**Background**

A builder of small automation machines needs an AC servo motor for belt, screw and pinion axes. It is made under contract and sold as part of a mid-priced machine, so cost matters, but less than a stopped line. The maker is a motor factory with its own winding, pressing and machining. Its presses deliver one blank a stroke, and hand work must stay at bench level.

**Goals**

- 750 W: 2.39 N m continuous at 3,000 rpm, 7.1 N m peak, 4,500 rpm top speed.
- Driven by an existing three-phase drive on a 200 V supply: 4.3 A and 126 V at the rated point, 12.9 A peak.
- Rotor inertia of 1.0 kg cm² at most, for short indexing moves.
- Position feedback of 2,500 lines a turn with index, plus serial commutation data, on a 5 V differential interface.
- Either lead can be replaced without opening the winding.
- 20,000 a year.

**Constraints**

- Machine face: pilot 60 h7, 3 mm high; four M6 bolts on a 100 mm circle; plain shaft 19 h6, 35 mm beyond the face.
- Flange within 95 mm square. At most 160 mm from mounting face to rear end. Both leads leave on one side, where the body's rigid parts stay within 60 mm of the shaft axis.
- At most 3 kg.
- Shaft load: 392 N radial at mid-length, 147 N axial either way.
- Leads reach at least 150 mm outside the body and end in 4-way and 15-way Mini-Universal MATE-N-LOK plugs. A 50 N pull on a lead must not reach its cores.
- Room up to 40 °C. The motor is bolted to an aluminium plate of 300 × 300 × 12 mm or its equal, sometimes unpainted.
- Dust and occasional splashes on the body. The shaft side stays dry.

# The design

The drive fixes the torque constant: 2.39 N m from 4.3 A is 0.56 N m per ampere. The inertia limit fixes the rotor almost as firmly, so I start there.

**Rotor diameter and winding**

A cylinder of steel and magnets 37 mm across and 54 mm long weighs about 0.44 kg, and ½ × 0.44 × 1.85² gives 0.75 kg cm². Shaft ends, hub and disc bring that to about 0.8. A 45 mm rotor would need only 37 mm of length for the same torque, but its inertia rises with the square of the diameter, to 1.1, which is over the limit. So the rotor is 37 mm over its magnets, in a 38 mm stator bore.

I choose eight poles and twelve teeth, with one coil on each tooth and four coils in series a phase. Each coil has 48 turns of 0.8 mm wire. I estimate 0.385 mWb a tooth with warm magnets. The linkage is 48 × 4 × 0.385 mWb × 0.966 for skew = 0.071 Wb, and the torque is 1.5 × 4 × 0.071 × 4.3 × √2 = 2.6 N m before losses. In a tooth 5.4 mm wide and 54 mm long the flux density is 1.3 T, which leaves some room for peak current.

A stator punched as one ring would be stiffer and have no joints. But its slot mouths would be 2.7 mm wide, and a winding needle must pass through that and keep a free lane between coils. I split the ring into twelve teeth instead. Each is wound in the open, then slid to its neighbour by a tongue and groove and laser welded at the rim. The price is twelve joints where the yoke is thin.

Each tooth is a stack of 108 sheets of 0.5 mm electrical steel, held by half-sheared pegs that the die presses together. That is 1,296 strokes a motor and 26 million a year. At 400 strokes a minute it fills one press for about 1,080 hours. The end sheet of each stack has its peg positions pierced through, so the die delivers counted stacks and nobody sorts sheets.

Glass-filled PBT caps carry the wire round the stack's ends, and two creased polyester liners wrap each coil's sides. The coil ends wind onto pins in the rear cap. A ring-shaped board drops over the pins and joins the phases.

With twelve teeth and eight poles, cogging repeats every 15°. I use two rows of eight magnets offset by 7.5°, so that the main ripple of one row opposes the other's. The core's key stands half that angle off a pole, and the second row is the same sheet turned over. At 4,500 rpm a 6.5 g magnet pulls outward with about 24 N. Epoxy over some 280 mm² holds that easily, and a 0.2 mm aramid band backs it up. The magnetic gap is 0.5 mm and the running gap 0.3 mm.

**Shaft and bearings**

The radial load acts 26.5 mm ahead of the front bearing's middle, and the bearings stand 94.5 mm apart. The front one therefore carries 392 × 121 / 94.5 = 502 N and the rear one 110 N. A 6004 in front and a 6002 behind suit the 19 mm shaft. With 147 N of thrust and the wave washer's 48 N, the 6004 bears 0.56 × 502 + 1.8 × 195 = 630 N; its 9.4 kN rating gives about 18,000 hours at 3,000 rpm. Bending peaks in the front bearing, where the shaft is 20 mm across: 392 × 26.5 / 785 = 13 MPa. Even five times that at the circlip's groove is far under C45's 250 MPa or so in fatigue, so the machine's coupling sizes the C45 shaft, not its strength.

One bearing must hold the shaft lengthwise. Fixing the rear one would keep the encoder's gap steadier, but thrust would cross the whole housing and heat would move the output end. I fix the front one. Its outer ring sits against a shoulder in the flange and stands 0.25 mm proud, so that a screwed plate always clamps it. The rear one slides against a wave washer. It is 32 mm outside and passes through the 38 mm stator bore, so the rotor goes in complete.

**Body and heat**

Copper loss is 3 × 4.3² × 0.95 Ω = 53 W cold and about 70 W hot. With iron and friction I expect 95 W, and most of it must leave through the flange. The housing is a 6063 extrusion, 79 mm across its flats, bored and shrunk on the stator with 0.09 mm of fit. A 95 °C frame takes 74 × 11×10⁻⁶ × 75 K = 0.06 mm of that, so a third remains; the least fit over the tolerances has to be worked out. A moulded or sheet housing would not hold both registers and carry this heat. The corners are fluted, which leaves room behind each M6 hole, and the lobes beside the flutes take the M4 assembly screws.

Flange, rear bracket and encoder base are die cast in A380. At 20,000 a year the dies pay, and only the registers, seats, faces and holes are machined. That asks for 0.5 mm of stock on those faces and 3° of draft in the pockets.

**Encoder in 46 mm**

Housing and bracket end 114 mm behind the face, so 46 mm remain. A boxed encoder with bearings of its own, about 35 mm long, needs some 15 mm of coupling as well and does not fit. A magnet and chip would be shorter and would ignore dust, but one line is only 0.144°, and errors of a few tenths of a degree are usual when a single magnetic period is divided up. I take a glass disc on the motor's own shaft. At 14.5 mm radius its lines are 0.036 mm apart, which needs collimated light and a gap of 0.3 mm.

The gap is set with a feeler by sliding the hub, whose screw then bears on a flat. Over some 113 mm, aluminium outgrows steel by 113 × 11×10⁻⁶ × 85 K = 0.11 mm at a 105 °C frame, which closes the gap to 0.19 mm. Keys and flat leave the commutation within about 3°. The base turns 6° either way in its slots to trim the rest.

**Leads**

The power lead lies along the body, which keeps its outlet block to 12 mm high. A crimped ferrule on each lead has a flange that takes the pull. The phases end in a latching plug that reaches the ring board through a window in the housing. To change the power lead, one removes the outlet block, the plug and the earth screw. For the encoder lead, one removes the rear cover, the board's plug and the lead plate. Either way the two cable ties are cut first. The earth core has a slack loop, so it goes taut last.

**Assembly**

Wound teeth become a ring, get their board and are varnished. The hot housing takes the stator against its shoulder, with a pin in a groove to bring the socket under the window. The bracket follows, then the rotor with the flange from the front, then the power outlet, the encoder and the cover.

**Check against the brief**

- Rated torque: 2.6 N m estimated before losses; to be tested.
- Peak torque: about 7.2 N m estimated before friction, against 7.1. This is the thinnest margin. The yoke is only 2.4 mm deep at the weld notches and saturates there, and iron and friction take about 0.08 N m, so it isn't shown. A field calculation must confirm it before release, or the stack must grow; to be tested. The power connectors are rated 8.5 and 9 A, so they bear the 12.9 A peak only in short bursts.
- Voltage and speed: 126 V at the rated point and 185 V at 4,500 rpm estimated, on a 200 V supply; to be tested.
- Inertia: about 0.8 kg cm² against 1.0, met by estimate.
- Feedback: 2,500 lines, index and serial commutation provided, on 5 V differential pairs; signal quality to be tested hot.
- Machine face: pilot 59.98 by 3 mm, 6.6 mm holes on 100 mm, shaft 18.99 by 35 mm; met. The shaft steps up to the bearing's 20 mm at the mounting face; a step at the pilot's front would leave only 32 of the 35 mm at 19 mm.
- Size: flange 85 of 95 mm, length 141.9 of 160 mm over the cover screws, 52.3 of 60 mm from axis to outlet, both leads on that side; met.
- Mass: 2.5 to 2.6 kg against 3, met by estimate.
- Shaft loads: stress met; thrust met, at worst 147 / 4 = 37 N on each retainer screw; bearing life to be tested at temperature.
- Leads: cables 200 and 225 mm long, of which about 12 and 10 mm lie inside, so 188 and 215 mm reach out against 150; met. The 50 N pull is to be tested.
- Lead replacement: met.
- Heat: I expect the frame under 95 °C on a painted or anodised plate, but about 105 °C on a bare one. A 105 °C jacket would have no margin there, so the power lead has one of cross-linked polyolefin for 125 °C, which costs more and leaves 20 K. The ferrule's crimp on it is to be tested, and the bare plate counts as a weak spot until a heat run. The phase plug beside the winding is of a 125 °C grade, to be checked in that run. The encoder lead's jacket bears only 80 °C, so it enters through a plastic wedge, off the body's metal; to be tested. Unless it proves to stay under 80 °C on a bare plate too, the jacket must be of a 105 °C grade. The encoder's board connector is rated for only 85 °C, up to 10 K short of the frame on a painted plate and 20 K on a bare one, so here the need is missed. The connector must give way to one for 125 °C before release, and whether the new socket fits under the cover's roof and its plug still passes the cover's lead hole has to be worked out.
- Dust and splashes: outlets and cover have gaskets; to be tested. Their NBR bears about 100 °C for long, less than the frame on a bare plate, so it must give way to HNBR. The shaft has no seal, only a 1.5 mm gap and a shielded bearing, which suits a dry shaft side and not a gearbox full of oil.
- Volume: dies and moulds suit 20,000 a year, and the press needs 1,170 hours with the rotor's sheets. Hand work is at the bench; its hours and the winding's have to be worked out. Cost: not costed; due before release.
- Changes not yet made: the model still has the encoder's 85 °C board connector and the NBR gaskets.

design.py (build123d, millimetres) builds the pieces and their assembly, and ends with product, the parts list, where each made piece names the folder of its shop programs. Its other words: bodies: what moves as one, the first standing still; joins: how the copies of a body hold; joints: a tree, each at 0 in the pose drawn; cables: drawn only; order: each copy with the way it comes from, and how far; show: about six seconds of the product at work; stands: false if it is held, hung or bolted down; mounted: what a wall, door or bench holds; carries: the load of its use; yearly: how many are made in a year; spec: the ratings, loads, sizes and flows of such a product; drives: what moves each axis; tools: tool points with their payload. Part 1 of 3:

FILE: design.py
"""750 W AC servo motor: 8 poles, 12 wound tooth segments, 2500-line optical encoder, two flying leads."""

import functools
from math import atan2, cos, degrees, hypot, radians, sin, sqrt, tan

from build123d import *


# Stations are measured along the shaft, from the mounting face to the rear. In a piece, z is that
# direction, y is up, and the leads leave toward -x.

# Body outline: four flats, eight lobes, and a flute behind each mounting hole
BODY, LOBE_R, LOBE_SIDE, FLUTE_R = 79, 4, 21.8, 10
LOBE_OUT = BODY / 2 - LOBE_R
TIE_HOLES = [(LOBE_OUT, LOBE_SIDE), (-LOBE_SIDE, LOBE_OUT), (-LOBE_OUT, -LOBE_SIDE), (LOBE_SIDE, -LOBE_OUT)]
FREE_LOBES = [(y, x) for x, y in TIE_HOLES]
COVER_HOLES = [(x * 0.975, y * 0.975) for x, y in FREE_LOBES]
CLEAR = {2: 2.4, 2.2: 2.5, 3: 3.4, 4: 4.5}  # clearance holes
PITCH = {2: 0.4, 3: 0.5, 4: 0.7}
LEAD_IN = 0.4
SLIP = 0.02  # play of a register (H7/g6), off the spigot
GRIP, CRIMP = 0.97, 0.88  # a rubber bore and a crimped one, as a share of the lead that they hold
STOCK, CAST_OUT, CAST_IN, CAST_ROOT = 0.5, 1.5, 3, 0.8  # die castings: machining stock, draft outside and inside, fillet
DRAFT = 1  # mouldings

# Front flange: pilot 60 h7, four M6 bolts on PCD 100
FLANGE, FLANGE_T, FLANGE_R = 85, 9, 5
PILOT_D, PILOT_H = 60, 3
MOUNT_PCD, MOUNT_D = 100, 6.6
RECESS_D, THROAT_D, THROAT_END = 31, 23, 1.2
SINK_D, SINK_DEPTH = 8.8, 4.5
SPIGOT_L, SPIGOT_BORE = 2.5, 70
FLANGE_FLOOR, FRONT_BOSS_D, RELIEF_D, FLANGE_LAND, SPIGOT_HALF = 3.5, 50, 37.5, 1.3, 8
RETAINER_PCD, RETAINER_ANGLES, SCREW_BOSS_D, CAST_RIB = 54, (0, 90, 180, 270), 7.5, 2.5
RETAINER_D, RETAINER_BORE, RETAINER_T, RETAINER_TAP = 62, 38, 1.52, 8

# Housing
HOUSING_AT, HOUSING_L = 11, 96
RIB_PITCH, RIB_DEPTH, RIB_COUNT = 1.6, 0.1, 25
FRONT_BORE, TIE_TAP = 73, 12
WINDOW_AT, WINDOW = 99.6, (9.2, 12.4, 2.5)  # for the phase plug: length, width, corners
KEY_GROOVE_W, KEY_GROOVE_OUT = 2.3, 37.3  # extruded, for the stator's key
EARTH_AT, EARTH_SIDE = 101.5, 10.5
FLAT = BODY / 2  # the plain side, on which the outlet block seals

# Rear bracket
BRACKET_AT, BRACKET_T, BRACKET_INSET, EAR_T, NOTCH_R = HOUSING_AT + HOUSING_L, 7, 0.3, 3, 4
BRACKET_WEB, REAR_BOSS_D, SHAFT_HOLE_D = 3.5, 39, 13
REGISTER_D, REGISTER_DEPTH = 24, 1.5
BASE_PCD, BASE_ANGLES = 57, (90, 270)

# Bearings 6004-2Z and 6002-2Z: bore, outside, width, over the inner ring
FRONT_BEARING, FRONT_AT = (20, 42, 12, 27), 3
REAR_BEARING, REAR_AT = (15, 32, 9, 20.4), 99
RING_GAP = 0.3
CLIP_D, CLIP_T, CLIP_GROOVE = 19, 1.2, 1.3  # DIN 471 for 20
WAVE_D, WAVE_BORE, WAVE_T, WAVE_ROOM, WAVES = 31.4, 26.5, 0.4, 2, 3  # 2.9 high when free
FRONT_END, REAR_END = FRONT_AT + FRONT_BEARING[2], REAR_AT + REAR_BEARING[2]
FRONT_BOSS_END = FRONT_END - 0.25  # even a ring that is 0.12 narrow stands proud, so that the retainer clamps it

# Stator
TEETH, SHEET, STACK_AT, STACK_L = 12, 0.5, 30, 54
STATOR_D, STATOR_BORE, SHRINK_FIT = 74, 38, 0.09  # half of the fit is left when the motor is hot
TOOTH_W, TOOTH_FROM, YOKE_AT = 5.4, 20.6, 33
TIP_W, TIP_SLOPE, ROOT_R = 7.2, 55, 0.5
TONGUE_AT, TONGUE_R, WELD_R = 35.4, 0.65, 0.55
LOCK_D, LOCK_H, LOCK_FIT = 1.4, 0.25, 0.01  # half-sheared interlocks: the die presses each sheet into the one before
TOOTH_LOCK_AT, YOKE_LOCK_AT, YOKE_LOCK_ANGLE = 26, 35.2, 8
STATOR_KEY_D, STATOR_KEY_L, KEYED_TOOTH = 2, 20, 7
PEG_AT, PEG_D, PEG_L = 34.2, 2, 2.5
SADDLE_H, SADDLE_R, CAP_INNER, CAP_INNER_W, CAP_INNER_H = 3.5, 1, 19.3, 7.4, 6.5
CAP_WALL, CAP_W, CAP_H, CAP_FOOT, CAP_FOOT_H = 1.6, 15.6, 10, 35.8, 1.2
PIN_BED_W, PIN_BED_T, PIN_BED_H, BOARD_PEG_D, BOARD_PEG_TOP = 9.2, 2.2, 8.5, 1.7, 14
TERMINAL_AT, TERMINAL_SIDE, TERMINAL_D, TERMINAL_L, TERMINAL_FROM, TERMINAL_HOLE = 34.05, 3, 0.8, 8, 5, 1.2
LINER_T, LINER_R, LINER_PLAY, LINER_OVER, LINER_EAR, LINER_LAP = 0.25, 0.3, 0.03, 2.5, 6.5, (27, 32.5)
TURNS, WIRE_D, COIL_FROM, COIL_BUILD = 48, 0.8, 20.9, (2.3, 4.4)
LINK_BOARD_D, LINK_BOARD_BORE, BOARD_T = 71.4, 41, 1.6
# Micro-Fit 3.0, three ways: the socket's pins, its peg (ahead of the pins; hole), and socket and plug (length, width, height)
PHASE_AT, PHASE_PITCH, PHASE_HOLE, PHASE_PEG, PHASE_BACK = -22.4, 3, 1.02, (4.32, 3), 1
PHASE_SOCKET, PHASE_PLUG, PHASE_SILO, PHASE_SILO_L = (9.9, 12.65, 4.4), (7.6, 9.85, 4), 2.5, 6.4
SHEETS, STACK_END = round(STACK_L / SHEET), STACK_AT + STACK_L
TOOTH_ANGLES = [180 + (k - 0.5) * 360 / TEETH for k in range(TEETH)]
LINK_BOARD_AT = STACK_END + CAP_H

# Rotor
POLES, SKEW, AIR_GAP = 8, 7.5, 0.5
MAGNET_T, MAGNET_EDGE, MAGNET_L, BOND_LINE = 3.5, 1.4, 26.6, 0.05
ROTOR_D = STATOR_BORE - 2 * AIR_GAP
CORE_D, CORE_BORE, CORE_FIT = ROTOR_D - 2 * (MAGNET_T + BOND_LINE), 22, 0.02
KEY_W, KEY_DEPTH, KEY_PLAY = 3.2, 1.4, 0.1
CORE_RIB_W, CORE_RIB_H, CORE_LOCK_AT, BAND_T = 1, 0.7, 13, 0.2
BALANCE_D, BALANCE_T, PUTTY_PCD, PUTTY_D = ROTOR_D - 0.04, 1.9, 29.5, 3

# Shaft: 19 h6 by 35
SHAFT_D, SHAFT_L, SHAFT_STEP = 19, 35, 0
CENTRE_D, CENTRE_PILOT_D, CENTRE_PILOT_L = 3.35, 1.6, 4  # centre holes DIN 332-A, plain at both ends
COLLAR_D, WAIST_D, NECK_D, TAIL_D = 24, 18, 12, 8
TAIL_AT, TAIL_L, TAIL_FLAT_DEPTH, TAIL_FLAT_L = 115, 9.5, 0.6, 4.6
SEAT_FIT, UNDERCUT_W, UNDERCUT_DEPTH = 0.01, 0.9, 0.2

# Encoder; heights are above the bracket's rear face
ENCODER_AT = BRACKET_AT + BRACKET_T
BASE_D, BASE_T, BASE_BORE, BASE_PILOT_L, BASE_SWING = 66, 2, 20, 1.3, 6
POST_PCD, POST_D, POST_ANGLES, POST_TAP = 55, 5.2, (0, 120, 240), 5
DETECTOR_H, DETECTOR_T, DETECTOR_RADII, DETECTOR_SPAN = 6, 1, (9.8, 22), (-86, 56)
DETECTOR_SCREW_R, DETECTOR_ANGLES, DETECTOR_TAP = 19.3, (28, -58), 3.6
DOWEL_D, DOWEL_L, DOWEL_HOLE, DOWEL_ANGLES = 2.5, 8, 2.55, (46, -76)
# The lines are 0.036 apart on the track. Blue light that is parallel within 1 degree casts their shadow over the air gap and the
#   sensor's lid with about half its contrast. The gap is set at assembly, and closes by 0.07 when the motor is hot.
SENSOR_H, SENSOR_GAP, TRACK_R = 0.9, 0.3, 14.5
DISC_D, DISC_BORE, DISC_T, DISC_H = 33, 12, 1, DETECTOR_H + DETECTOR_T + SENSOR_H + SENSOR_GAP
DISC_SHIFT = 0.1  # room round the hub's spigot, in which the disc is pushed true before its adhesive is cured
HUB_D, HUB_H, HUB_SPIGOT_L, HUB_SCREW_H, HUB_SCREW_L = 18, 2, 1.8, 5.1, 5
HEADER_R, HEADER_ANGLE, HEADER_PITCH, HEADER_HOLE = 19.3, -28, 1.27, 0.65
HEADER_BODY, HEADER_SOCKET, HEADER_PIN_D, HEADER_REACH = (3.4, 6.35, 2.5), (3, 6.75, 4.4), 0.46, 7.4
HOLDER_D, HOLDER_BORE, HOLDER_BOSS_D, HOLDER_BOSS_H, HOLDER_PLAY, HOLDER_PEG_D = 48, 45, 8, 4.6, 0.35, 1.4
MAIN_H, MAIN_D, MAIN_EAR_R = 15.8, 50, 3.4
LED_D, LED_RIM_D, LED_RIM_T, LED_CAN_L, LED_PITCH, LED_HOLE = 4.7, 5.4, 0.5, 4, 2.54, 0.7  # TO-46 can
LENS_D, LENS_H, LED_STANDOFF = 4.2, 1.2, 0.6
SOCKET_AT, SOCKET, SOCKET_PITCH = -20, (4.1, 17, 4.25), 1.25  # JST GH, 11 ways: middle; depth, width, height

# Encoder cover
COVER_H, COVER_WALL, COVER_EDGE = 25.5, 2.2, 0.5
COVER_GAP, COVER_GASKET_T, COVER_GASKET_BORE = 0.8, 1, 67
COLUMN_R, COLUMN_BLEND, COLUMN_CORE, COVER_PAD_R = 5.7, 2.5, 4.4, 2.9
WEDGE_W, WEDGE_TIP_W, WEDGE_FACE, WEDGE_ANGLE, WEDGE_END = 29, 23, 14, 45, 41.5
LEAD_UP, PLATE_SCREW_SIDE, PLATE_T, PLATE_FROM = 7.6, 8.5, 1.8, 1.2
WEDGE_WALL, GLAND_SEAT, GLAND_HOLE, GLAND_DEPTH = 1, (1.6, 13.1), 8.4, 14
HOLLOW_X, HOLLOW_TOP, LEDGE_X = (-46.2, -40.6), 21, (-43.8, -42)
SIDE_CORE_X, SIDE_CORE_Y = (-43.6, -39.8), (10.6, 11.8)
GROMMET_T, GROMMET_SEAT, GROMMET_ROOM, PILOT_HOLE, PLATE_PILOT_L = 2, 1.75, 0.3, 1.9, 6.8
LABEL, LABEL_AT, LABEL_T = (32, 19), 10.2, 0.1

# Power outlet block; x runs to the rear from its screws, z away from the housing
BLOCK_AT, BLOCK_FRONT, BLOCK_REAR = 89.5, -11.5, 18.5
BLOCK_W, BLOCK_H, BLOCK_WALL = 35, 12, 1.8
BLOCK_SHOULDER, BLOCK_TOP_W, BLOCK_TOP_REAR = 7, 28, 13.5
BLOCK_SCREW_SIDE, BLOCK_NOTCH_W, BLOCK_EAR = 13, 6.6, 2.4
BLOCK_GAP, BLOCK_GASKET_T, BLOCK_GASKET_OVER = 0.8, 1, 0.5
POWER_H, BUSH_D = 5.8, 9.4
BUSH_NOSE, BUSH_W, BUSH_T, BUSH_SQUEEZE, BLOCK_RIB = 1.6, 12.4, 2.5, 0.15, 1.8
BLOCK_PAD_D, BLOCK_REAR_LAND, LUG_T = 5.4, 3.1, 0.6
WASHER, LOCK_WASHER = (7, 3.2, 0.5), (6, 3.2, 0.4)  # ISO 7089 and DIN 6798, for M3

# Leads and plugs (Mini-Universal MATE-N-LOK, 4.14 pitch)
POWER_D, SIGNAL_D = 7.5, 7
CORE_WIRE_D, CORE_LAY, BUNDLE_D, STRAND_D = 1.7, 1.25, 4, 0.9
FERRULE_L, FERRULE_W, FERRULE_T, FERRULE_PLAY, JACKET_LIP = 5.5, 12, 1.5, 0.1, 0.6  # length; its flange's width and thickness
POWER_FERRULE, SIGNAL_FERRULE = (8.2, 8.2), (7.8, 5)  # across the flats, and the flange's height
WAY, SILO, WAY_D, PLUG_BODY_L, PLUG_L, PLUG_RIM = 4.14, 3.7, 2.5, 12.5, 23.7, 1.4
SLEEVE_T, SLEEVE_LAP, SLEEVE_SHOULDER, STRIPPED = 0.8, 10, 3.5, 8
SIGNAL_WAYS, POWER_WAYS, SIGNAL_PINS = (5, 3), (2, 2), (1, 2, 3, 4, 5, 6, 11, 12, 13, 14, 15)
# The leads as they lie: the points that they run through, each sleeve (diameter, neck, end), and each plug's back
POWER_RUN = [(64, -47.5, 43.5), (41.5, -55, 44.5), (24, -73, 25), (33.5, -88, 9.5), (57, -112, 11.5), (62.5, -120, 21)]
SIGNAL_RUN = [(97, -58.5, 40.5), (73, -62.5, 38), (51, -64.5, 30), (40.5, -77, 14.5), (45, -88, 7.5), (63, -103.5, 11.5), (72.5, -116, 31)]
POWER_SLEEVE, SIGNAL_SLEEVE = (10, (64, -153, 67), (65.5, -134, 43)), (13, (58, -147, 83), (70.5, -129, 54))
POWER_PLUG = Plane((62, -159, 74), (-0.9, 0, -0.4), (-0.3, -0.55, 0.8)).location
SIGNAL_PLUG = Plane((52, -153, 93), (0.8, -0.1, 0.6), (-0.55, -0.35, 0.7)).location
TIE_W, TIE_T, TIE_HEAD = 2.5, 1, (4.6, 4.6, 4)


# ---------------------------------------------------------------- sketches and small tools

def polar(r, angle):
    return r * cos(radians(angle)), r * sin(radians(angle))


def slope(angle):
    return tan(radians(angle))


def outline(corners):
    """A face from corners (x, y) or (x, y, radius)."""
    if sum(a[0] * b[1] - a[1] * b[0] for a, b in zip(corners, [*corners[1:], corners[0]])) < 0:
        corners = corners[::-1]
    with BuildSketch() as sketch:
        with BuildLine():
            Polyline(*[c[:2] for c in corners], close=True)
        make_face()
        for x, y, radius in (c for c in corners if len(c) > 2):
            fillet(sketch.vertices().sort_by_distance((x, y, 0))[0], radius)
    return sketch.face()


def half_section(corners):
    """Corners (r, z), to be revolved about Z."""
    return Plane.XZ * outline(corners)


def tapered(face, z0, z1, draft):
    """A face of the XY plane drawn from z0 to z1, narrowing by the draft."""
    face = face if (face.normal_at().Z > 0) == (z1 > z0) else -face
    return Solid.extrude_taper(Pos(0, 0, z0) * face, (0, 0, z1 - z0), draft)


def pin(d, z0, z1, draft):
    """A round boss or core pin: d across at z0, narrowing toward z1."""
    return Solid.make_cone(d / 2, d / 2 - abs(z1 - z0) * slope(draft), abs(z1 - z0), Plane((0, 0, z0), z_dir=(0, 0, z1 - z0)))


def rod(d, z0, z1):
    return Solid.make_cylinder(d / 2, abs(z1 - z0), Plane.XY.offset(min(z0, z1)))


def block_face(x0, x1, y0, y1, radius):
    return outline([(x0, y0, radius), (x1, y0, radius), (x1, y1, radius), (x0, y1, radius)])


def drill_depth(d, thread_l):
    return thread_l + 3 * PITCH[d]


def tapped(d, thread_l):
    """A blind tapped hole from z = 0 down."""
    r, deep = (d - PITCH[d]) / 2, drill_depth(d, thread_l)
    return Solid.revolve(half_section([(0, 0), (d / 2, 0), (d / 2, -thread_l), (r, -thread_l), (r, -deep), (0, -deep - r / slope(70))]), 360, Axis.Z)


def flute_centre():
    return (LOBE_OUT + LOBE_SIDE) / 2 + sqrt(((FLUTE_R + LOBE_R) ** 2 - (LOBE_OUT - LOBE_SIDE) ** 2 / 2) / 2)


def body_outline(inset=0):
    """The outline that flange step, housing, bracket and cover share."""
    lobe, flute, half = Vector(LOBE_OUT, LOBE_SIDE), Vector(1, 1) * flute_centre(), BODY / 2 - inset
    x, y, _ = lobe + (flute - lobe).normalized() * (LOBE_R - inset)
    with BuildLine() as corner:
        Line((half, -LOBE_SIDE), (half, LOBE_SIDE))
        RadiusArc((half, LOBE_SIDE), (x, y), inset - LOBE_R)
        RadiusArc((x, y), (y, x), FLUTE_R + inset)
        RadiusArc((y, x), (LOBE_SIDE, half), inset - LOBE_R)
    return Face(Wire([edge.rotate(Axis.Z, 90 * k) for k in range(4) for edge in corner.edges()]))


def ring(d, bore, length):
    with BuildPart() as part:
        with BuildSketch():
            Circle(d / 2)
            Circle(bore / 2, mode=Mode.SUBTRACT)
        extrude(amount=length)
    return part.part


def pierced(face, thickness, holes):
    """A flat piece; holes: (diameter, places)."""
    with BuildPart() as plate:
        extrude(face, thickness, dir=(0, 0, 1))
        for d, places in holes:
            with Locations(*places):
                add(rod(d, 0, thickness), mode=Mode.SUBTRACT)
    return plate.part


def interlocked(face, locks):
    """A lamination with a peg above and a pit below at each lock."""
    with BuildPart() as sheet:
        extrude(face, SHEET, dir=(0, 0, 1))
        with Locations(*locks):
            add(rod(LOCK_D + LOCK_FIT, SHEET, SHEET + LOCK_H))
            add(rod(LOCK_D, 0, LOCK_H), mode=Mode.SUBTRACT)
    return sheet.part


def make_pin(d, length, lead_in):
    with BuildPart() as part:
        add(rod(d, 0, length))
        chamfer(part.edges().filter_by(GeomType.CIRCLE), lead_in)
    return part.part


# ---------------------------------------------------------------- front flange

MOUNT_HOLES = [polar(MOUNT_PCD / 2, 45 + 90 * k) for k in range(4)]
RETAINER_HOLES = [polar(RETAINER_PCD / 2, a) for a in RETAINER_ANGLES]
FRONT_SPIGOT_D, REAR_SPIGOT_D = FRONT_BORE - SLIP, STATOR_D - SLIP


def cast_rib(r0, r1, z0, z1):
    return tapered(block_face(r0, r1, -CAST_RIB / 2 - 0.4, CAST_RIB / 2 + 0.4, 1), z0, z1, CAST_IN)


def flange_pockets(top):
    """One quarter: they follow the outline, and leave bearing boss, screw columns, ribs and arcs of the spigot."""
    fall = (top - FLANGE_FLOOR) * slope(CAST_IN)
    with BuildPart() as arcs:
        with PolarLocations(0, 2, angular_range=180):
            add(tapered(block_face(-BODY, BODY, -SPIGOT_HALF, SPIGOT_HALF, 1), FLANGE_FLOOR, top, CAST_IN))
        add(pin(SPIGOT_BORE + 0.2, top, FLANGE_FLOOR, CAST_IN), mode=Mode.SUBTRACT)
    with BuildPart() as pockets:
        add(tapered(body_outline(FLANGE_LAND - (top - HOUSING_AT) * slope(CAST_IN)), top, FLANGE_FLOOR, CAST_IN))
        add([arcs.part, pin(FRONT_BOSS_D - fall / 2, FLANGE_FLOOR, top, CAST_IN)], mode=Mode.SUBTRACT)
        with Locations(*TIE_HOLES):
            add(pin(SINK_D + 2.4, FLANGE_FLOOR, HOUSING_AT + STOCK, 2 * CAST_IN), mode=Mode.SUBTRACT)
        with Locations(*RETAINER_HOLES):
            add(pin(SCREW_BOSS_D + 0.9, FLANGE_FLOOR, top, CAST_IN), mode=Mode.SUBTRACT)
        for angle, end in ((0, SPIGOT_BORE / 2 + 1.5), (degrees(atan2(LOBE_SIDE, LOBE_OUT)), hypot(LOBE_SIDE, LOBE_OUT) - 3)):
            with PolarLocations(0, 4, angle):
                add(cast_rib(FRONT_BOSS_D / 2 - 2, end, FLANGE_FLOOR - 1, FLANGE_T), mode=Mode.SUBTRACT)
        Box(BODY, BODY, BODY, align=(Align.MIN, Align.MAX, Align.MIN), mode=Mode.INTERSECT)
        fillet(pockets.edges().group_by(Axis.Z)[0], CAST_ROOT)
    return pockets.part


@functools.cache
def flange_casting():
    top, boss_top, lean = HOUSING_AT + SPIGOT_L + STOCK, FRONT_BOSS_END + STOCK, slope(CAST_IN)
    seat, throat, nose = FRONT_BEARING[1] / 2 - 0.3, THROAT_D / 2 - STOCK, -PILOT_H - STOCK
    with BuildPart() as casting:
        add(tapered(block_face(-FLANGE / 2, FLANGE / 2, -FLANGE / 2, FLANGE / 2, FLANGE_R), -STOCK, FLANGE_T, CAST_OUT))
        add(tapered(body_outline(), FLANGE_T, HOUSING_AT + STOCK, CAST_OUT))
        add(pin(FRONT_BORE + 2 * STOCK, HOUSING_AT + STOCK, top, CAST_IN))
        add(pin(PILOT_D + 2 * STOCK, -STOCK, nose, CAST_IN))
        add(rod(SPIGOT_BORE - 4, HOUSING_AT, boss_top))
        pockets = flange_pockets(boss_top)
        with PolarLocations(0, 4):
            add(pockets, mode=Mode.SUBTRACT)
        # cored bore and holes
        revolve(half_section([(0, nose), (RECESS_D / 2 - 0.3, nose), (RECESS_D / 2 - 0.7, -STOCK), (throat, -STOCK), (throat + 0.2, THROAT_END + STOCK),
                              (RELIEF_D / 2 - STOCK, THROAT_END + STOCK), (RELIEF_D / 2 - 0.3, FRONT_AT + STOCK),
                              (seat - (boss_top - FRONT_AT) * lean * 0.7, FRONT_AT + STOCK), (seat, boss_top), (0, boss_top)]), Axis.Z, mode=Mode.SUBTRACT)
        with Locations(*MOUNT_HOLES):
            add(pin(MOUNT_D - 0.4, FLANGE_T, -STOCK, CAST_IN), mode=Mode.SUBTRACT)
        with Locations(*TIE_HOLES):
            add(pin(SINK_D - 0.8, -STOCK, SINK_DEPTH - STOCK, 2 * CAST_IN), mode=Mode.SUBTRACT)
            add(pin(CLEAR[4] - 0.4, HOUSING_AT + STOCK, SINK_DEPTH - STOCK, CAST_IN + 1), mode=Mode.SUBTRACT)
    return casting.part


# turned faces (r, z): front from the rim inward, rear from the rim inward, bore from the rear
FLANGE_FRONT = [(FLANGE * 0.72, 0), (PILOT_D / 2 - 0.01, 0), (PILOT_D / 2 - 0.01, LEAD_IN - PILOT_H), (PILOT_D / 2 - 0.01 - LEAD_IN, -PILOT_H),
                (RECESS_D / 2 + 0.2, -PILOT_H), (RECESS_D / 2, 0.2 - PILOT_H), (RECESS_D / 2, 0), (THROAT_D / 2, 0)]
FLANGE_REAR = [(BODY * 0.6, HOUSING_AT), (FRONT_SPIGOT_D / 2, HOUSING_AT), (FRONT_SPIGOT_D / 2, HOUSING_AT + SPIGOT_L - LEAD_IN),
               (FRONT_SPIGOT_D / 2 - LEAD_IN, HOUSING_AT + SPIGOT_L), (SPIGOT_BORE / 2 - 1, HOUSING_AT + SPIGOT_L), (SPIGOT_BORE / 2 - 1, FRONT_BOSS_END)]
FLANGE_BORE = [(FRONT_BEARING[1] / 2 + LEAD_IN, FRONT_BOSS_END), (FRONT_BEARING[1] / 2, FRONT_BOSS_END - LEAD_IN), (FRONT_BEARING[1] / 2, FRONT_AT),
               (RELIEF_D / 2, FRONT_AT), (RELIEF_D / 2, THROAT_END), (THROAT_D / 2, THROAT_END)]


def make_front_flange():
    with BuildPart() as flange:
        add(flange_casting())
        rim, front, rear = FLANGE_FRONT[0][0], -PILOT_H - 1, FRONT_BOSS_END + 1
        revolve(half_section([(0, front), (rim, front), *FLANGE_FRONT, *FLANGE_BORE[::-1], *FLANGE_REAR[::-1], (FLANGE_REAR[0][0], rear), (0, rear)]),
                Axis.Z, mode=Mode.SUBTRACT)
        with Locations(*MOUNT_HOLES):
            add(rod(MOUNT_D, 0, FLANGE_T), mode=Mode.SUBTRACT)
        with Locations(*TIE_HOLES):
            add([rod(SINK_D, 0, SINK_DEPTH), rod(CLEAR[4], SINK_DEPTH, HOUSING_AT)], mode=Mode.SUBTRACT)
        with Locations(*[(x, y, FRONT_BOSS_END) for x, y in RETAINER_HOLES]):
            add(tapped(3, RETAINER_TAP), mode=Mode.SUBTRACT)
    return flange.part


def make_bearing_retainer():
    with BuildPart() as plate:
        with BuildSketch():
            Circle(RETAINER_D / 2)
            Circle(RETAINER_BORE / 2, mode=Mode.SUBTRACT)
            with Locations(*RETAINER_HOLES):
                Circle(CLEAR[3] / 2, mode=Mode.SUBTRACT)
        extrude(amount=RETAINER_T)
    return plate.part


# ---------------------------------------------------------------- housing

SIDE_TAPS = [(BLOCK_AT - HOUSING_AT, BLOCK_SCREW_SIDE), (BLOCK_AT - HOUSING_AT, -BLOCK_SCREW_SIDE), (EARTH_AT - HOUSING_AT, EARTH_SIDE)]  # z, y
HOUSING_BORE = [(STATOR_D / 2 + LEAD_IN, HOUSING_L), (STATOR_D / 2, HOUSING_L - LEAD_IN), (STATOR_D / 2, STACK_AT - HOUSING_AT),
                (FRONT_BORE / 2, STACK_AT - HOUSING_AT), (FRONT_BORE / 2, LEAD_IN), (FRONT_BORE / 2 + LEAD_IN, 0)]


def ribbed_flat():
    """The flat at +x, from lobe to lobe, as a smooth wave."""
    crest, step = BODY / 2, RIB_PITCH / 4
    radius, start = (step ** 2 + RIB_DEPTH ** 2 / 4) / RIB_DEPTH, -RIB_COUNT * RIB_PITCH / 2
    with BuildLine() as wave:
        RadiusArc((crest, start), (crest - RIB_DEPTH / 2, start + step), -radius)
        for k in range(2 * RIB_COUNT - 1):
            y = start + (2 * k + 1) * step
            RadiusArc((crest - RIB_DEPTH / 2, y), (crest - RIB_DEPTH / 2, y + 2 * step), -radius if k % 2 else radius)
        RadiusArc((crest - RIB_DEPTH / 2, -start - step), (crest, -start), -radius)
        Line((crest, -LOBE_SIDE), (crest, start))
        Line((crest, -start), (crest, LOBE_SIDE))
    return wave.edges()


def housing_profile():
    """The extrusion's outside: fine ribs on three flats, and the leads' side plain."""
    ribs = [edge.rotate(Axis.Z, angle) for angle in (-90, 0, 90) for edge in ribbed_flat()]
    return Face(Wire([*body_outline().edges().filter_by(GeomType.CIRCLE), body_outline().edges().sort_by(Axis.X)[0], *ribs]))


def key_groove():
    with BuildSketch() as sketch:
        with PolarLocations(KEY_GROOVE_OUT - 2, 1, TOOTH_ANGLES[KEYED_TOOTH]):
            SlotCenterToCenter(4, KEY_GROOVE_W)
    return sketch.face()


def make_housing():
    side = Plane((-FLAT, 0, 0), x_dir=(0, 0, 1), z_dir=(-1, 0, 0))
    with BuildPart() as housing:
        extrude(housing_profile(), HOUSING_L, dir=(0, 0, 1))
        extrude(key_groove(), HOUSING_L, dir=(0, 0, 1), mode=Mode.SUBTRACT)
        revolve(half_section([(0, HOUSING_L), *HOUSING_BORE, (0, 0)]), Axis.Z, mode=Mode.SUBTRACT)
        with Locations(*[Pos(x, y, z) * Rot(turn, 0, 0) for x, y in TIE_HOLES for z, turn in ((0, 180), (HOUSING_L, 0))]):
            add(tapped(4, TIE_TAP), mode=Mode.SUBTRACT)
        with BuildSketch(side):
            with Locations((WINDOW_AT - HOUSING_AT, 0)):
                RectangleRounded(*WINDOW)
            with Locations(*SIDE_TAPS):
                Circle(1.5)
        extrude(amount=-8, mode=Mode.SUBTRACT)
    return housing.part


# ---------------------------------------------------------------- rear bracket (z = 0 on the housing's end)

BASE_HOLES = [polar(BASE_PCD / 2, a) for a in BASE_ANGLES]
BOSS_END, POCKET_FLOOR = REAR_AT - BRACKET_AT, REAR_END + WAVE_ROOM - BRACKET_AT
POCKET_R = REAR_BEARING[1] / 2 + 0.01  # the outer ring slides
BRACKET_FRONT = [(BODY * 0.6, 0), (REAR_SPIGOT_D / 2, 0), (REAR_SPIGOT_D / 2, LEAD_IN - SPIGOT_L), (REAR_SPIGOT_D / 2 - LEAD_IN, -SPIGOT_L),
                 (SPIGOT_BORE / 2 - 1, -SPIGOT_L)]
BRACKET_BORE = [(POCKET_R + LEAD_IN, BOSS_END), (POCKET_R, BOSS_END + LEAD_IN), (POCKET_R, POCKET_FLOOR), (SHAFT_HOLE_D / 2, POCKET_FLOOR),
                (SHAFT_HOLE_D / 2, BRACKET_T - REGISTER_DEPTH)]
BRACKET_REGISTER = [(REGISTER_D / 2 + LEAD_IN, BRACKET_T), (REGISTER_D / 2, BRACKET_T - LEAD_IN), (REGISTER_D / 2, BRACKET_T - REGISTER_DEPTH)]


@functools.cache
def bracket_casting():
    top, nose, floor, lean = BRACKET_T + STOCK, -SPIGOT_L - STOCK, BRACKET_T - BRACKET_WEB, slope(CAST_IN)
    seat, hole = POCKET_R - 0.3, SHAFT_HOLE_D / 2 - STOCK
    with BuildPart() as casting:
        add(tapered(body_outline(BRACKET_INSET), -STOCK, top, CAST_OUT))
        add(pin(STATOR_D + 2 * STOCK, -STOCK, nose, CAST_IN))
        add(rod(SPIGOT_BORE - 4, 0, BOSS_END))
        # pocket between bearing boss and spigot
        fall = (floor - BOSS_END) * lean
        revolve(half_section([(REAR_BOSS_D / 2 - fall, BOSS_END), (REAR_BOSS_D / 2, floor, 1.5),
                              (SPIGOT_BORE / 2 - fall, floor, 1.5), (SPIGOT_BORE / 2 + 0.2, BOSS_END)]), Axis.Z, mode=Mode.SUBTRACT)
        with PolarLocations(0, 6, BASE_ANGLES[0]):
            add(cast_rib(REAR_BOSS_D / 2 - 2, SPIGOT_BORE / 2 + 1, floor + 1, -1))
        with Locations(*BASE_HOLES):
            add(pin(SCREW_BOSS_D, floor + 1, -1.5, CAST_IN + 2))
        fillet([edge for face in casting.faces().filter_by(Axis.Z).filter_by_position(Axis.Z, floor - 0.1, floor + 0.1) for edge in face.edges()], CAST_ROOT)
        # open notches for the heads of the four screws
        notch = block_face(LOBE_OUT - NOTCH_R - 0.3, BODY, LOBE_SIDE - NOTCH_R - 0.3, BODY / 2 - 8, NOTCH_R + 0.3)
        with PolarLocations(0, 4):
            add(tapered(notch, top, EAR_T, CAST_IN + 1), mode=Mode.SUBTRACT)
        revolve(half_section([(0, BOSS_END), (seat, BOSS_END), (seat - fall * 0.8, POCKET_FLOOR - STOCK), (hole + 0.3, POCKET_FLOOR - STOCK),
                              (hole, top - REGISTER_DEPTH), (REGISTER_D / 2 - STOCK - 0.2, top - REGISTER_DEPTH), (REGISTER_D / 2 - STOCK, top), (0, top)]),
                Axis.Z, mode=Mode.SUBTRACT)
    return casting.part


def make_rear_bracket():
    with BuildPart() as bracket:
        add(bracket_casting())
        rim, front, rear = BRACKET_FRONT[0][0], BOSS_END - 1, BRACKET_T + 1
        revolve(half_section([(0, front), (rim, front), *BRACKET_FRONT, (BRACKET_FRONT[-1][0], BOSS_END), *BRACKET_BORE, *BRACKET_REGISTER[::-1],
                              (rim, BRACKET_T), (rim, rear), (0, rear)]), Axis.Z, mode=Mode.SUBTRACT)
        with Locations(*TIE_HOLES):
            add(rod(CLEAR[4], 0, BRACKET_T), mode=Mode.SUBTRACT)
        with Locations(*COVER_HOLES, *BASE_HOLES):
            add(rod(3, -SPIGOT_L, BRACKET_T), mode=Mode.SUBTRACT)
    return bracket.part


# ---------------------------------------------------------------- stator (a tooth points along -x from the yoke; z = 0 on the stack's end)

HALF_TOOTH = 180 / TEETH
TIP_BACK = TOOTH_FROM - (TIP_W - TOOTH_W) / 2 / slope(TIP_SLOPE)
STATOR_LOCKS = [(TOOTH_LOCK_AT, 0), polar(YOKE_LOCK_AT, YOKE_LOCK_ANGLE), polar(YOKE_LOCK_AT, -YOKE_LOCK_ANGLE)]
TERMINALS = [(TERMINAL_AT, -TERMINAL_SIDE), (TERMINAL_AT, TERMINAL_SIDE)]  # a coil's start and end
PHASE_PINS = [(0, k * PHASE_PITCH) for k in (-1, 0, 1)]  # U, V, W
PHASE_MOUTH = PHASE_BACK - PHASE_SOCKET[0]


def stator_outline():
    """One tooth with its twelfth of the yoke: a tongue on one side, a groove on the other; weld notches and a keyway at the rim."""
    rim = (STATOR_D + SHRINK_FIT) / 2
    slot = [(0, TIP_W / 2), (TIP_BACK, TIP_W / 2), (TOOTH_FROM, TOOTH_W / 2), (YOKE_AT, TOOTH_W / 2, ROOT_R), (YOKE_AT, rim), (0, rim)]
    with BuildSketch() as sketch:
        add(outline([(0, 0), polar(2 * rim, -HALF_TOOTH), polar(2 * rim, HALF_TOOTH)]))
        Circle(rim, mode=Mode.INTERSECT)
        Circle(STATOR_BORE / 2, mode=Mode.SUBTRACT)
        add([outline(slot), outline([(x, -y, *r) for x, y, *r in slot])], mode=Mode.SUBTRACT)
        with Locations(polar(TONGUE_AT, HALF_TOOTH)):
            Circle(TONGUE_R - 0.02)
        with Locations(polar(TONGUE_AT, -HALF_TOOTH)):
            Circle(TONGUE_R, mode=Mode.SUBTRACT)
        with Locations(polar(rim + 0.1, HALF_TOOTH), polar(rim + 0.1, -HALF_TOOTH)):
            Circle(WELD_R, mode=Mode.SUBTRACT)
        with Locations((STATOR_D / 2, 0)):
            Circle(STATOR_KEY_D / 2 + 0.02, mode=Mode.SUBTRACT)
    return sketch.face()


def make_stator_lamination():
    with BuildPart() as lamination:
        add(interlocked(stator_outline(), STATOR_LOCKS))
        with Locations((PEG_AT, 0)):
            add(rod(PEG_D, 0, SHEET), mode=Mode.SUBTRACT)
    return lamination.part


def make_stator_end_lamination():
    """Its locks are pierced through, which parts one stack from the next in the die."""
    return pierced(stator_outline(), SHEET, [(LOCK_D, STATOR_LOCKS), (PEG_D, [(PEG_AT, 0)])])


def make_tooth_cap():
    """The outer wall carries the connection board; between its shoulders stand two terminal pins and the board's peg."""
    half, tip = TOOTH_W / 2, CAP_INNER_W / 2
    with BuildPart() as cap:
        saddle = outline([(-half, 0), (half, 0), (half, SADDLE_H, SADDLE_R), (-half, SADDLE_H, SADDLE_R)])
        extrude(Plane.YZ.offset(TOOTH_FROM - 0.2) * saddle, YOKE_AT - TOOTH_FROM + 0.4, dir=(1, 0, 0))
        back = TOOTH_FROM - 0.1 - (tip - half) / slope(TIP_SLOPE)
        add(tapered(outline([(CAP_INNER, -tip), (back, -tip), (TOOTH_FROM - 0.1, -half), (TOOTH_FROM - 0.1, half), (back, tip), (CAP_INNER, tip)]), 0, CAP_INNER_H, DRAFT))
        add(tapered(block_face(YOKE_AT, YOKE_AT + CAP_WALL, -CAP_W / 2, CAP_W / 2, 0.5), 0, CAP_H, DRAFT * 0.6))
        add(tapered(block_face(YOKE_AT + 0.5, YOKE_AT + PIN_BED_T, -PIN_BED_W / 2, PIN_BED_W / 2, 0.5), 0, PIN_BED_H, DRAFT * 0.6))
        add(tapered(block_face(YOKE_AT - 2, CAP_FOOT + 1, -PIN_BED_W / 2, PIN_BED_W / 2, 0.5), CAP_H, PIN_BED_H, 2 * DRAFT), mode=Mode.SUBTRACT)
        add(tapered(block_face(YOKE_AT + 0.7, CAP_FOOT, -half, half, 0.4), 0, CAP_FOOT_H, DRAFT))
        with Locations((PEG_AT, 0)):
            add(pin(PEG_D - 0.05, 0, -PEG_L, 2 * DRAFT))
        with Locations((TERMINAL_AT, 0)):
            add(pin(BOARD_PEG_D, PIN_BED_H, BOARD_PEG_TOP, DRAFT * 0.6))
        chamfer(cap.faces().sort_by(Axis.Z)[-1].edges(), 0.4)
        with Locations(*TERMINALS):
            add(rod(TERMINAL_D, TERMINAL_FROM, PIN_BED_H), mode=Mode.SUBTRACT)  # the pin's knurl bites in it
    return cap.part


def in_slot(r, off):
    """The point at radius r of the slot's middle plane, set off toward the tooth."""
    return Vector(r, -off).rotate(Axis.Z, HALF_TOOTH)


def liner_corners(inset):
    """A liner's outside, or with an inset its inside: under-flap, yoke, flank, tip, over-flap."""
    flank, back, root = TOOTH_W / 2 + inset, YOKE_AT - inset, TOOTH_FROM + inset * slope(TIP_SLOPE / 2)
    over, under = LINER_PLAY + inset, LINER_T + 2 * LINER_PLAY + inset
    reach = (root * sin(radians(HALF_TOOTH)) - flank * cos(radians(HALF_TOOTH)) - over) / sin(radians(TIP_SLOPE + HALF_TOOTH))
    return [in_slot(LINER_LAP[0], under), (back, back * slope(HALF_TOOTH) - under / cos(radians(HALF_TOOTH))), (back, flank), (root, flank),
            Vector(root, flank) + Vector(polar(reach, 180 - TIP_SLOPE)), in_slot(LINER_LAP[1], over)]


def make_slot_liner():
    """Wraps one side of a coil all round: from the tooth's flank it runs over tip and yoke, and its two flaps lap in the slot's middle.
    So it closes the slot's mouth, and two sheets or more part the phases; ears part the end turns. Centred on the stack's length."""
    with BuildPart() as liner:
        with BuildSketch():
            with BuildLine():
                for inset in (0, LINER_T):
                    FilletPolyline(*liner_corners(inset), radius=LINER_R + LINER_T - inset)
                for end in (0, -1):
                    Line(liner_corners(0)[end], liner_corners(LINER_T)[end])
            make_face()
        extrude(amount=STACK_L / 2 + LINER_OVER, both=True)
        with BuildSketch():
            with Locations(Location(in_slot(COIL_FROM, LINER_PLAY), HALF_TOOTH)):
                Rectangle(LINER_LAP[1] - COIL_FROM, LINER_T, align=(Align.MIN, Align.MAX))
        extrude(amount=STACK_L / 2 + LINER_EAR, both=True)
    return liner.part


def make_coil():
    """The turns as one envelope, with each wire end wrapped round its terminal pin"""
    width, length, outer = TOOTH_W + 2 * LINER_T, STACK_L + 2 * SADDLE_H, YOKE_AT - LINER_T - LINER_R
    wrap_h, rise = 1.4 * WIRE_D, outer - WIRE_D
    level = STACK_L + PIN_BED_H + wrap_h / 2
    with BuildPart() as coil:
        for x, build in zip((COIL_FROM, outer), COIL_BUILD):
            with BuildSketch(Plane.YZ.offset(x)):
                with Locations((0, STACK_L / 2)):
                    RectangleRounded(width + 2 * build, length + 2 * build, SADDLE_R + build)
        loft(ruled=True)
        with BuildSketch(Plane.YZ):
            with Locations((0, STACK_L / 2)):
                RectangleRounded(width, length, SADDLE_R)
        extrude(amount=YOKE_AT, mode=Mode.SUBTRACT)
        for x, y in TERMINALS:
            with BuildLine() as end:
                FilletPolyline((rise, y, level - 3), (rise, y, level), (x - TERMINAL_D / 2 - 0.2, y, level), radius=WIRE_D)
            with BuildSketch(Plane.XY.offset(level - 3)):
                with Locations((rise, y)):
                    Circle(WIRE_D / 2)
            sweep(path=end.line)
            with Locations((x, y, STACK_L + PIN_BED_H)):
                add(ring(TERMINAL_D + 2 * WIRE_D, TERMINAL_D + 0.02, wrap_h))
    return coil.part


def on_tooth(point, angle):
    return tuple(Vector(point).rotate(Axis.Z, angle))[:2]


def connection_outline():
    """A notch in the rim takes each cap's peg."""
    with BuildSketch() as sketch:
        Circle(LINK_BOARD_D / 2)
        Circle(LINK_BOARD_BORE / 2, mode=Mode.SUBTRACT)
        with PolarLocations(TERMINAL_AT + 1.7, TEETH, TOOTH_ANGLES[0]):
            SlotCenterToCenter(4, BOARD_PEG_D + 0.1, mode=Mode.SUBTRACT)
    return sketch.face()


def make_connection_board():
    return pierced(connection_outline(), BOARD_T, [(TERMINAL_HOLE, [on_tooth(point, a) for a in TOOTH_ANGLES for point in TERMINALS]),
                                                   (PHASE_HOLE, [(PHASE_AT, y) for _, y in PHASE_PINS]), (PHASE_PEG[1], [(PHASE_AT - PHASE_PEG[0], 0)])])


def phase_silos(size):
    """At the socket's mouth; the rounded one keys the plug."""
    with BuildSketch(Plane.YZ.offset(PHASE_MOUTH)) as sketch:
        for (_, y), radius in zip(PHASE_PINS, (1, 0.2, 0.2)):
            with Locations((y, PHASE_SOCKET[2] / 2)):
                RectangleRounded(size, size, radius)
    return sketch.sketch

def make_phase_socket():
    """Lies on the connection board, and faces the housing's window."""
    top = PHASE_SOCKET[2]
    with BuildPart() as socket:
        with Locations((PHASE_BACK, 0)):
            Box(*PHASE_SOCKET, align=(Align.MAX, Align.CENTER, Align.MIN))
        extrude(phase_silos(PHASE_SILO + 0.1), PHASE_SILO_L + 0.2, dir=(1, 0, 0), mode=Mode.SUBTRACT)
        extrude(Plane.XZ * outline([(PHASE_MOUTH + 0.5, top), (PHASE_MOUTH + 2.5, top), (PHASE_MOUTH + 2.5, top + 1)]), 0.8, both=True)
        with Locations(*PHASE_PINS):
            add(rod(PHASE_HOLE - 0.12, 0, -BOARD_T - 1.2))
        with Locations((-PHASE_PEG[0], 0)):
            add(rod(PHASE_PEG[1] - 0.1, 0, -BOARD_T - 1.2))
    return socket.part


def make_phase_plug():
    latch = [(-2.6, -0.3), (-1.6, -0.3), (-1.6, 1.2), (2.55, 1.2), (2.55, 0.4), (3.2, 0.4), (4.4, 1.6), (4.4, 2.1), (-7, 2.6), (-7, 1.6), (-2.6, 1.2)]
    with BuildPart() as plug:
        with Locations((PHASE_MOUTH, 0, PHASE_SOCKET[2] / 2)):
            Box(*PHASE_PLUG, align=(Align.MAX, Align.CENTER, Align.CENTER))
        extrude(phase_silos(PHASE_SILO), PHASE_SILO_L, dir=(1, 0, 0))
        extrude(Plane.XZ * outline([(PHASE_MOUTH + x, PHASE_SOCKET[2] + z) for x, z in latch]), 1.7, both=True)
    return plug.part


# ---------------------------------------------------------------- rotor

COLLAR_END, SEAT_END = STACK_AT - BALANCE_T, STACK_END + BALANCE_T + 1
SHAFT_END = TAIL_AT + TAIL_L
# diameter, from, to
SHAFT_STEPS = [(SHAFT_D - SEAT_FIT, -SHAFT_L, SHAFT_STEP), (FRONT_BEARING[0] + SEAT_FIT, SHAFT_STEP, FRONT_END), (COLLAR_D, FRONT_END, COLLAR_END),
               (CORE_BORE + CORE_FIT, COLLAR_END, SEAT_END), (WAIST_D, SEAT_END, REAR_AT), (REAR_BEARING[0] + SEAT_FIT, REAR_AT, REAR_END + 1),
               (NECK_D, REAR_END + 1, TAIL_AT), (TAIL_D - SEAT_FIT, TAIL_AT, SHAFT_END)]
# root diameter, from, to: the circlip's groove, then undercuts at the ground shoulders
SHAFT_GROOVES = [(CLIP_D, FRONT_AT - CLIP_GROOVE, FRONT_AT), (FRONT_BEARING[0] - 2 * UNDERCUT_DEPTH, FRONT_END - UNDERCUT_W, FRONT_END),
                 *[(d - 2 * UNDERCUT_DEPTH, z, z + UNDERCUT_W) for d, z in ((CORE_BORE, COLLAR_END), (REAR_BEARING[0], REAR_AT), (TAIL_D, TAIL_AT))]]
CENTRE_DEPTH = CENTRE_D / 2 / slope(30)
KEYWAY_FLOOR, KEYWAY_END = CORE_BORE / 2 - KEY_DEPTH, SEAT_END + KEY_W
TAIL_FLAT, TAIL_FLAT_AT = TAIL_D / 2 - TAIL_FLAT_DEPTH, ENCODER_AT + HUB_SCREW_H
CORE_LOCKS = [polar(CORE_LOCK_AT, 45 + 90 * k) for k in range(4)]


def shaft_contour(stock=lambda d: 0):
    """(r, z) from the output end to the tail, with a lead-in on every step; stock: what is left on a diameter for grinding."""
    points = []
    for d, z0, z1 in SHAFT_STEPS:
        r, edge = d / 2 + stock(d), LEAD_IN + stock(d)
        if z0 == SHAFT_STEP:
            points += [(r, z0 + r - points[-1][0])]
        else:
            points += [(r - edge, z0), (r, z0 + edge)] if z0 <= FRONT_END else [(r, z0)]
        points += [(r, z1 - edge), (r - edge, z1)] if z1 >= COLLAR_END else [(r, z1)]
    return points


def make_shaft():
    with BuildPart() as shaft:
        revolve(half_section([(0, CENTRE_DEPTH - SHAFT_L), (CENTRE_D / 2, -SHAFT_L), *shaft_contour(), (CENTRE_D / 2, SHAFT_END), (0, SHAFT_END - CENTRE_DEPTH)]), Axis.Z)
        for d, z0, z1 in SHAFT_GROOVES:
            revolve(half_section([(d / 2, z0), (COLLAR_D, z0), (COLLAR_D, z1), (d / 2, z1)]), Axis.Z, mode=Mode.SUBTRACT)
        add([rod(CENTRE_PILOT_D, -SHAFT_L, CENTRE_PILOT_L - SHAFT_L), rod(CENTRE_PILOT_D, SHAFT_END, SHAFT_END - CENTRE_PILOT_L)], mode=Mode.SUBTRACT)
        with Locations((TAIL_FLAT, 0, TAIL_FLAT_AT)):  # in line with the keyway, it clocks the code disc to the magnets
            Box(TAIL_D, TAIL_D, TAIL_FLAT_L, align=(Align.MIN, Align.CENTER, Align.CENTER), mode=Mode.SUBTRACT)
        with BuildSketch(Plane.YZ.offset(KEYWAY_FLOOR)):  # keyway for the core
            with Locations((0, (STACK_AT + KEYWAY_END) / 2)):
                SlotCenterToCenter(KEYWAY_END - STACK_AT, KEY_W, rotation=90)
        extrude(amount=2 * KEY_DEPTH, mode=Mode.SUBTRACT)
    return shaft.part


def rotor_outline():
    with BuildSketch() as sketch:
        Circle(CORE_D / 2)
        with PolarLocations(CORE_D / 2, POLES, 180 / POLES):
            RectangleRounded(2 * CORE_RIB_H, CORE_RIB_W, 0.25)
    return sketch.face()


def rotor_bore():
    """Its key stands half the skew off a pole, so that the second row is the same sheet turned over."""
    with BuildSketch() as sketch:
        Circle(CORE_BORE / 2)
        with PolarLocations(0, 1, SKEW / 2):
            add(block_face(KEYWAY_FLOOR + 2 * KEY_PLAY, CORE_BORE, (KEY_PLAY - KEY_W) / 2, (KEY_W - KEY_PLAY) / 2, 0.3), mode=Mode.SUBTRACT)
    return sketch.face()


def make_rotor_lamination():
    with BuildPart() as lamination:
        add(interlocked(rotor_outline(), CORE_LOCKS))
        extrude(rotor_bore(), SHEET, dir=(0, 0, 1), mode=Mode.SUBTRACT)
    return lamination.part


def make_rotor_end_lamination():
    with BuildPart() as lamination:
        add(pierced(rotor_outline(), SHEET, [(LOCK_D, CORE_LOCKS)]))
        extrude(rotor_bore(), SHEET, dir=(0, 0, 1), mode=Mode.SUBTRACT)
    return lamination.part


def make_magnet():  # crowned against cogging
    seat = CORE_D / 2 + BOND_LINE
    half = 180 / POLES - degrees((CORE_RIB_W / 2 + 0.08) / seat)
    with BuildPart() as magnet:
        with BuildSketch():
            with BuildLine():
                inner = ThreePointArc(polar(seat, -half), (seat, 0), polar(seat, half))
                crown = ThreePointArc(polar(seat + MAGNET_EDGE, -half), (ROTOR_D / 2, 0), polar(seat + MAGNET_EDGE, half))
                Line(inner @ 0, crown @ 0)
                Line(inner @ 1, crown @ 1)
            make_face()
        extrude(amount=MAGNET_L)
    return magnet.part


def make_magnet_band():
    return ring(ROTOR_D + 2 * BAND_T, ROTOR_D, STACK_L + 2 * BALANCE_T)


PUTTY_HOLES = [polar(PUTTY_PCD / 2, k * 360 / POLES) for k in range(POLES)]
BALANCE_BORE = CORE_BORE + 0.2


def make_balance_ring():  # its holes take balancing putty
    with BuildPart() as plate:
        add(ring(BALANCE_D, BALANCE_BORE, BALANCE_T))
        with Locations(*PUTTY_HOLES):
            add(rod(PUTTY_D, 0, BALANCE_T), mode=Mode.SUBTRACT)
    return plate.part


def race(bore, outside, width):
    """Pitch radius and ball radius of a deep-groove bearing."""
    return (bore + outside) / 4, (outside - bore) * 0.14


def make_inner_ring(bore, outside, width, inner):
    pitch, ball = race(bore, outside, width)
    with BuildPart() as part:
        add(ring(inner, bore, width))
        chamfer(part.edges().filter_by(GeomType.CIRCLE), 0.5)
        with Locations((0, 0, width / 2)):
            Torus(pitch, ball + 0.03, mode=Mode.SUBTRACT)
    return part.part


def make_outer_ring(bore, outside, width, inner):
    """In one with its shields, and with the balls as a ring"""
    pitch, ball = race(bore, outside, width)
    with BuildPart() as part:
        add(ring(outside, inner + 2 * RING_GAP, width))
        chamfer(part.edges().filter_by(GeomType.CIRCLE).group_by(SortBy.RADIUS)[-1], 0.5)
        with Locations((0, 0, width / 2)):
            Torus(pitch, ball)
    return part.part


def make_circlip():
    with BuildPart() as clip:
        with BuildSketch():
            with Locations((-0.6, 0)):
                Circle(CLIP_D / 2 + 2)
            with Locations((CLIP_D / 2 + 1.8, 0)):
                RectangleRounded(4, 9, 1.5)
                with GridLocations(0, 5, 1, 2):
                    Circle(1, mode=Mode.SUBTRACT)
                Rectangle(8, 1.5, mode=Mode.SUBTRACT)
            Circle(CLIP_D / 2, mode=Mode.SUBTRACT)
        extrude(amount=CLIP_T)
    return clip.part


def make_wave_washer():  # drawn as fitted
    rise = (WAVE_ROOM - WAVE_T) / 2
    wave = lambda d: Edge.make_spline([Vector(*polar(d / 2, a), rise * (1 + cos(radians(WAVES * a)))) for a in range(0, 360, 10)], periodic=True)
    rims = [(WAVE_BORE, 0), (WAVE_D, 0), (WAVE_D, WAVE_T), (WAVE_BORE, WAVE_T)]
    edges = [Pos(0, 0, z) * wave(d) for d, z in rims]
    with BuildPart() as washer:
        add(Solid(Shell([Face.make_surface_from_curves(a, b) for a, b in zip(edges, edges[1:] + edges[:1])])))
    return washer.part


# ---------------------------------------------------------------- encoder

POSTS = [polar(POST_PCD / 2, a) for a in POST_ANGLES]
DETECTOR_HOLES, DOWELS = ([polar(DETECTOR_SCREW_R, a) for a in angles] for angles in (DETECTOR_ANGLES, DOWEL_ANGLES))
HEADER = Rot(0, 0, HEADER_ANGLE) * Pos(HEADER_R, 0)
HEADER_PINS = [((col - 0.5) * HEADER_PITCH, (2 - row) * HEADER_PITCH) for row in range(5) for col in range(2)]
HEADER_HOLES = [tuple((HEADER * Pos(x, y)).position)[:2] for x, y in HEADER_PINS]
LED_HOLES = [(TRACK_R, side * LED_PITCH / 2) for side in (1, -1)]
HOLDER_PEGS, HOLDER_PEG_HOLE = [(0, side * (HOLDER_D + HOLDER_BORE) / 4) for side in (1, -1)], HOLDER_PEG_D + 0.2
BASE_PILOT_R = (REGISTER_D - SLIP) / 2
BASE_UNDERSIDE = [(BASE_BORE / 2 - 1, -BASE_PILOT_L), (BASE_PILOT_R - 0.3, -BASE_PILOT_L), (BASE_PILOT_R, 0.3 - BASE_PILOT_L), (BASE_PILOT_R, 0), (BASE_D / 2 + 1, 0)]
HUB_SEAT = DISC_H - HUB_H
HUB_L, HUB_SPIGOT_D, HUB_EDGE = HUB_SEAT + HUB_SPIGOT_L, DISC_BORE - 2 * DISC_SHIFT, 0.3
HUB_BODY = [(HUB_SPIGOT_D / 2 - HUB_EDGE, HUB_L), (HUB_SPIGOT_D / 2, HUB_L - HUB_EDGE), (HUB_SPIGOT_D / 2, HUB_SEAT), (HUB_D / 2, HUB_SEAT), (HUB_D / 2, 0)]
HUB_BORE = [(TAIL_D / 2 + HUB_EDGE, 0), (TAIL_D / 2, HUB_EDGE), (TAIL_D / 2, HUB_L)]


def base_openings():
    """Cored from above: the hole round the hub, and the slots in which the base is turned to trim the commutation."""
    with BuildSketch() as slot:
        SlotArc(Edge.make_circle(BASE_PCD / 2, start_angle=-BASE_SWING, end_angle=BASE_SWING), CLEAR[3] + 0.4)
    return [pin(BASE_BORE + 0.6, BASE_T, -BASE_PILOT_L - STOCK, 2 * CAST_IN), *[tapered(slot.face().rotate(Axis.Z, a), BASE_T, -STOCK, 2 * CAST_IN) for a in BASE_ANGLES]]


@functools.cache
def base_casting():
    seat = HOLDER_BORE / 2 - HOLDER_PLAY
    with BuildPart() as casting:
        add(pin(BASE_D, -STOCK, BASE_T, CAST_IN))
        add(pin(REGISTER_D + 2 * STOCK, -STOCK, -BASE_PILOT_L - STOCK, 2 * CAST_IN))
        with Locations(*POSTS):
            add(pin(POST_D, BASE_T, MAIN_H, CAST_OUT))
        fillet(casting.edges().filter_by(GeomType.CIRCLE).filter_by(lambda e: abs(e.radius - POST_D / 2) < 0.01), CAST_ROOT / 2)
        # the light holder's dust ring stands round this rim
        revolve(half_section([(seat - 1.8, BASE_T), (seat, BASE_T), (seat - 0.1, BASE_T + 0.9), (seat - 0.4, BASE_T + 1.2), (seat - 1.6, BASE_T + 1.2)]), Axis.Z)
        with Locations(*DETECTOR_HOLES, *DOWELS):
            add(pin(POST_D - 0.2, BASE_T, DETECTOR_H, CAST_IN))
        add(base_openings(), mode=Mode.SUBTRACT)
    return casting.part


def make_encoder_base():
    """Aluminium, so that its screws stay tight on the warm bracket; the dowel holes are reamed true to the turned pilot."""
    with BuildPart() as base:
        add(base_casting())
        revolve(half_section([*BASE_UNDERSIDE, *[(r, -BASE_PILOT_L - 1) for r, _ in (BASE_UNDERSIDE[-1], BASE_UNDERSIDE[0])]]), Axis.Z, mode=Mode.SUBTRACT)
        with Locations(*[(x, y, MAIN_H) for x, y in POSTS]):
            add(tapped(2, POST_TAP), mode=Mode.SUBTRACT)
        with Locations(*[(x, y, DETECTOR_H) for x, y in DETECTOR_HOLES]):
            add(tapped(2, DETECTOR_TAP), mode=Mode.SUBTRACT)
        with Locations(*DOWELS):
            add(rod(DOWEL_D - SEAT_FIT, 0, DETECTOR_H), mode=Mode.SUBTRACT)
    return base.part


def detector_outline():
    with BuildSketch() as sketch:
        Circle(DETECTOR_RADII[1])
        Circle(DETECTOR_RADII[0], mode=Mode.SUBTRACT)
        add(outline([(0, 0), *[polar(BASE_D, a) for a in (DETECTOR_SPAN[0], 0, DETECTOR_SPAN[1])]]), mode=Mode.INTERSECT)
        fillet(sketch.vertices().filter_by(lambda v: abs(v.Y) > 1), 1)
    return sketch.face()


def make_detector_board():
    return pierced(detector_outline(), DETECTOR_T, [(CLEAR[2], DETECTOR_HOLES), (DOWEL_HOLE, DOWELS), (HEADER_HOLE, HEADER_HOLES)])


def main_outline():
    with BuildSketch() as sketch:
        Circle(MAIN_D / 2)
        with PolarLocations(POST_PCD / 2 - 2, len(POSTS), POST_ANGLES[0]):
            SlotCenterToCenter(4, 2 * MAIN_EAR_R)
        fillet(sketch.vertices().filter_by(lambda v: abs(hypot(v.X, v.Y) - MAIN_D / 2) < 0.01), 1)
    return sketch.face()


def make_main_board():
    return pierced(main_outline(), BOARD_T, [(CLEAR[2], POSTS), (HEADER_HOLE, HEADER_HOLES), (LED_HOLE, LED_HOLES), (HOLDER_PEG_HOLE, HOLDER_PEGS)])


def make_board_header():
    with BuildPart() as header:
        Box(*HEADER_BODY, align=(Align.CENTER, Align.CENTER, Align.MIN))
        with Locations(*HEADER_PINS):
            add(rod(HEADER_PIN_D, -DETECTOR_T - 1, HEADER_REACH))
    return header.part
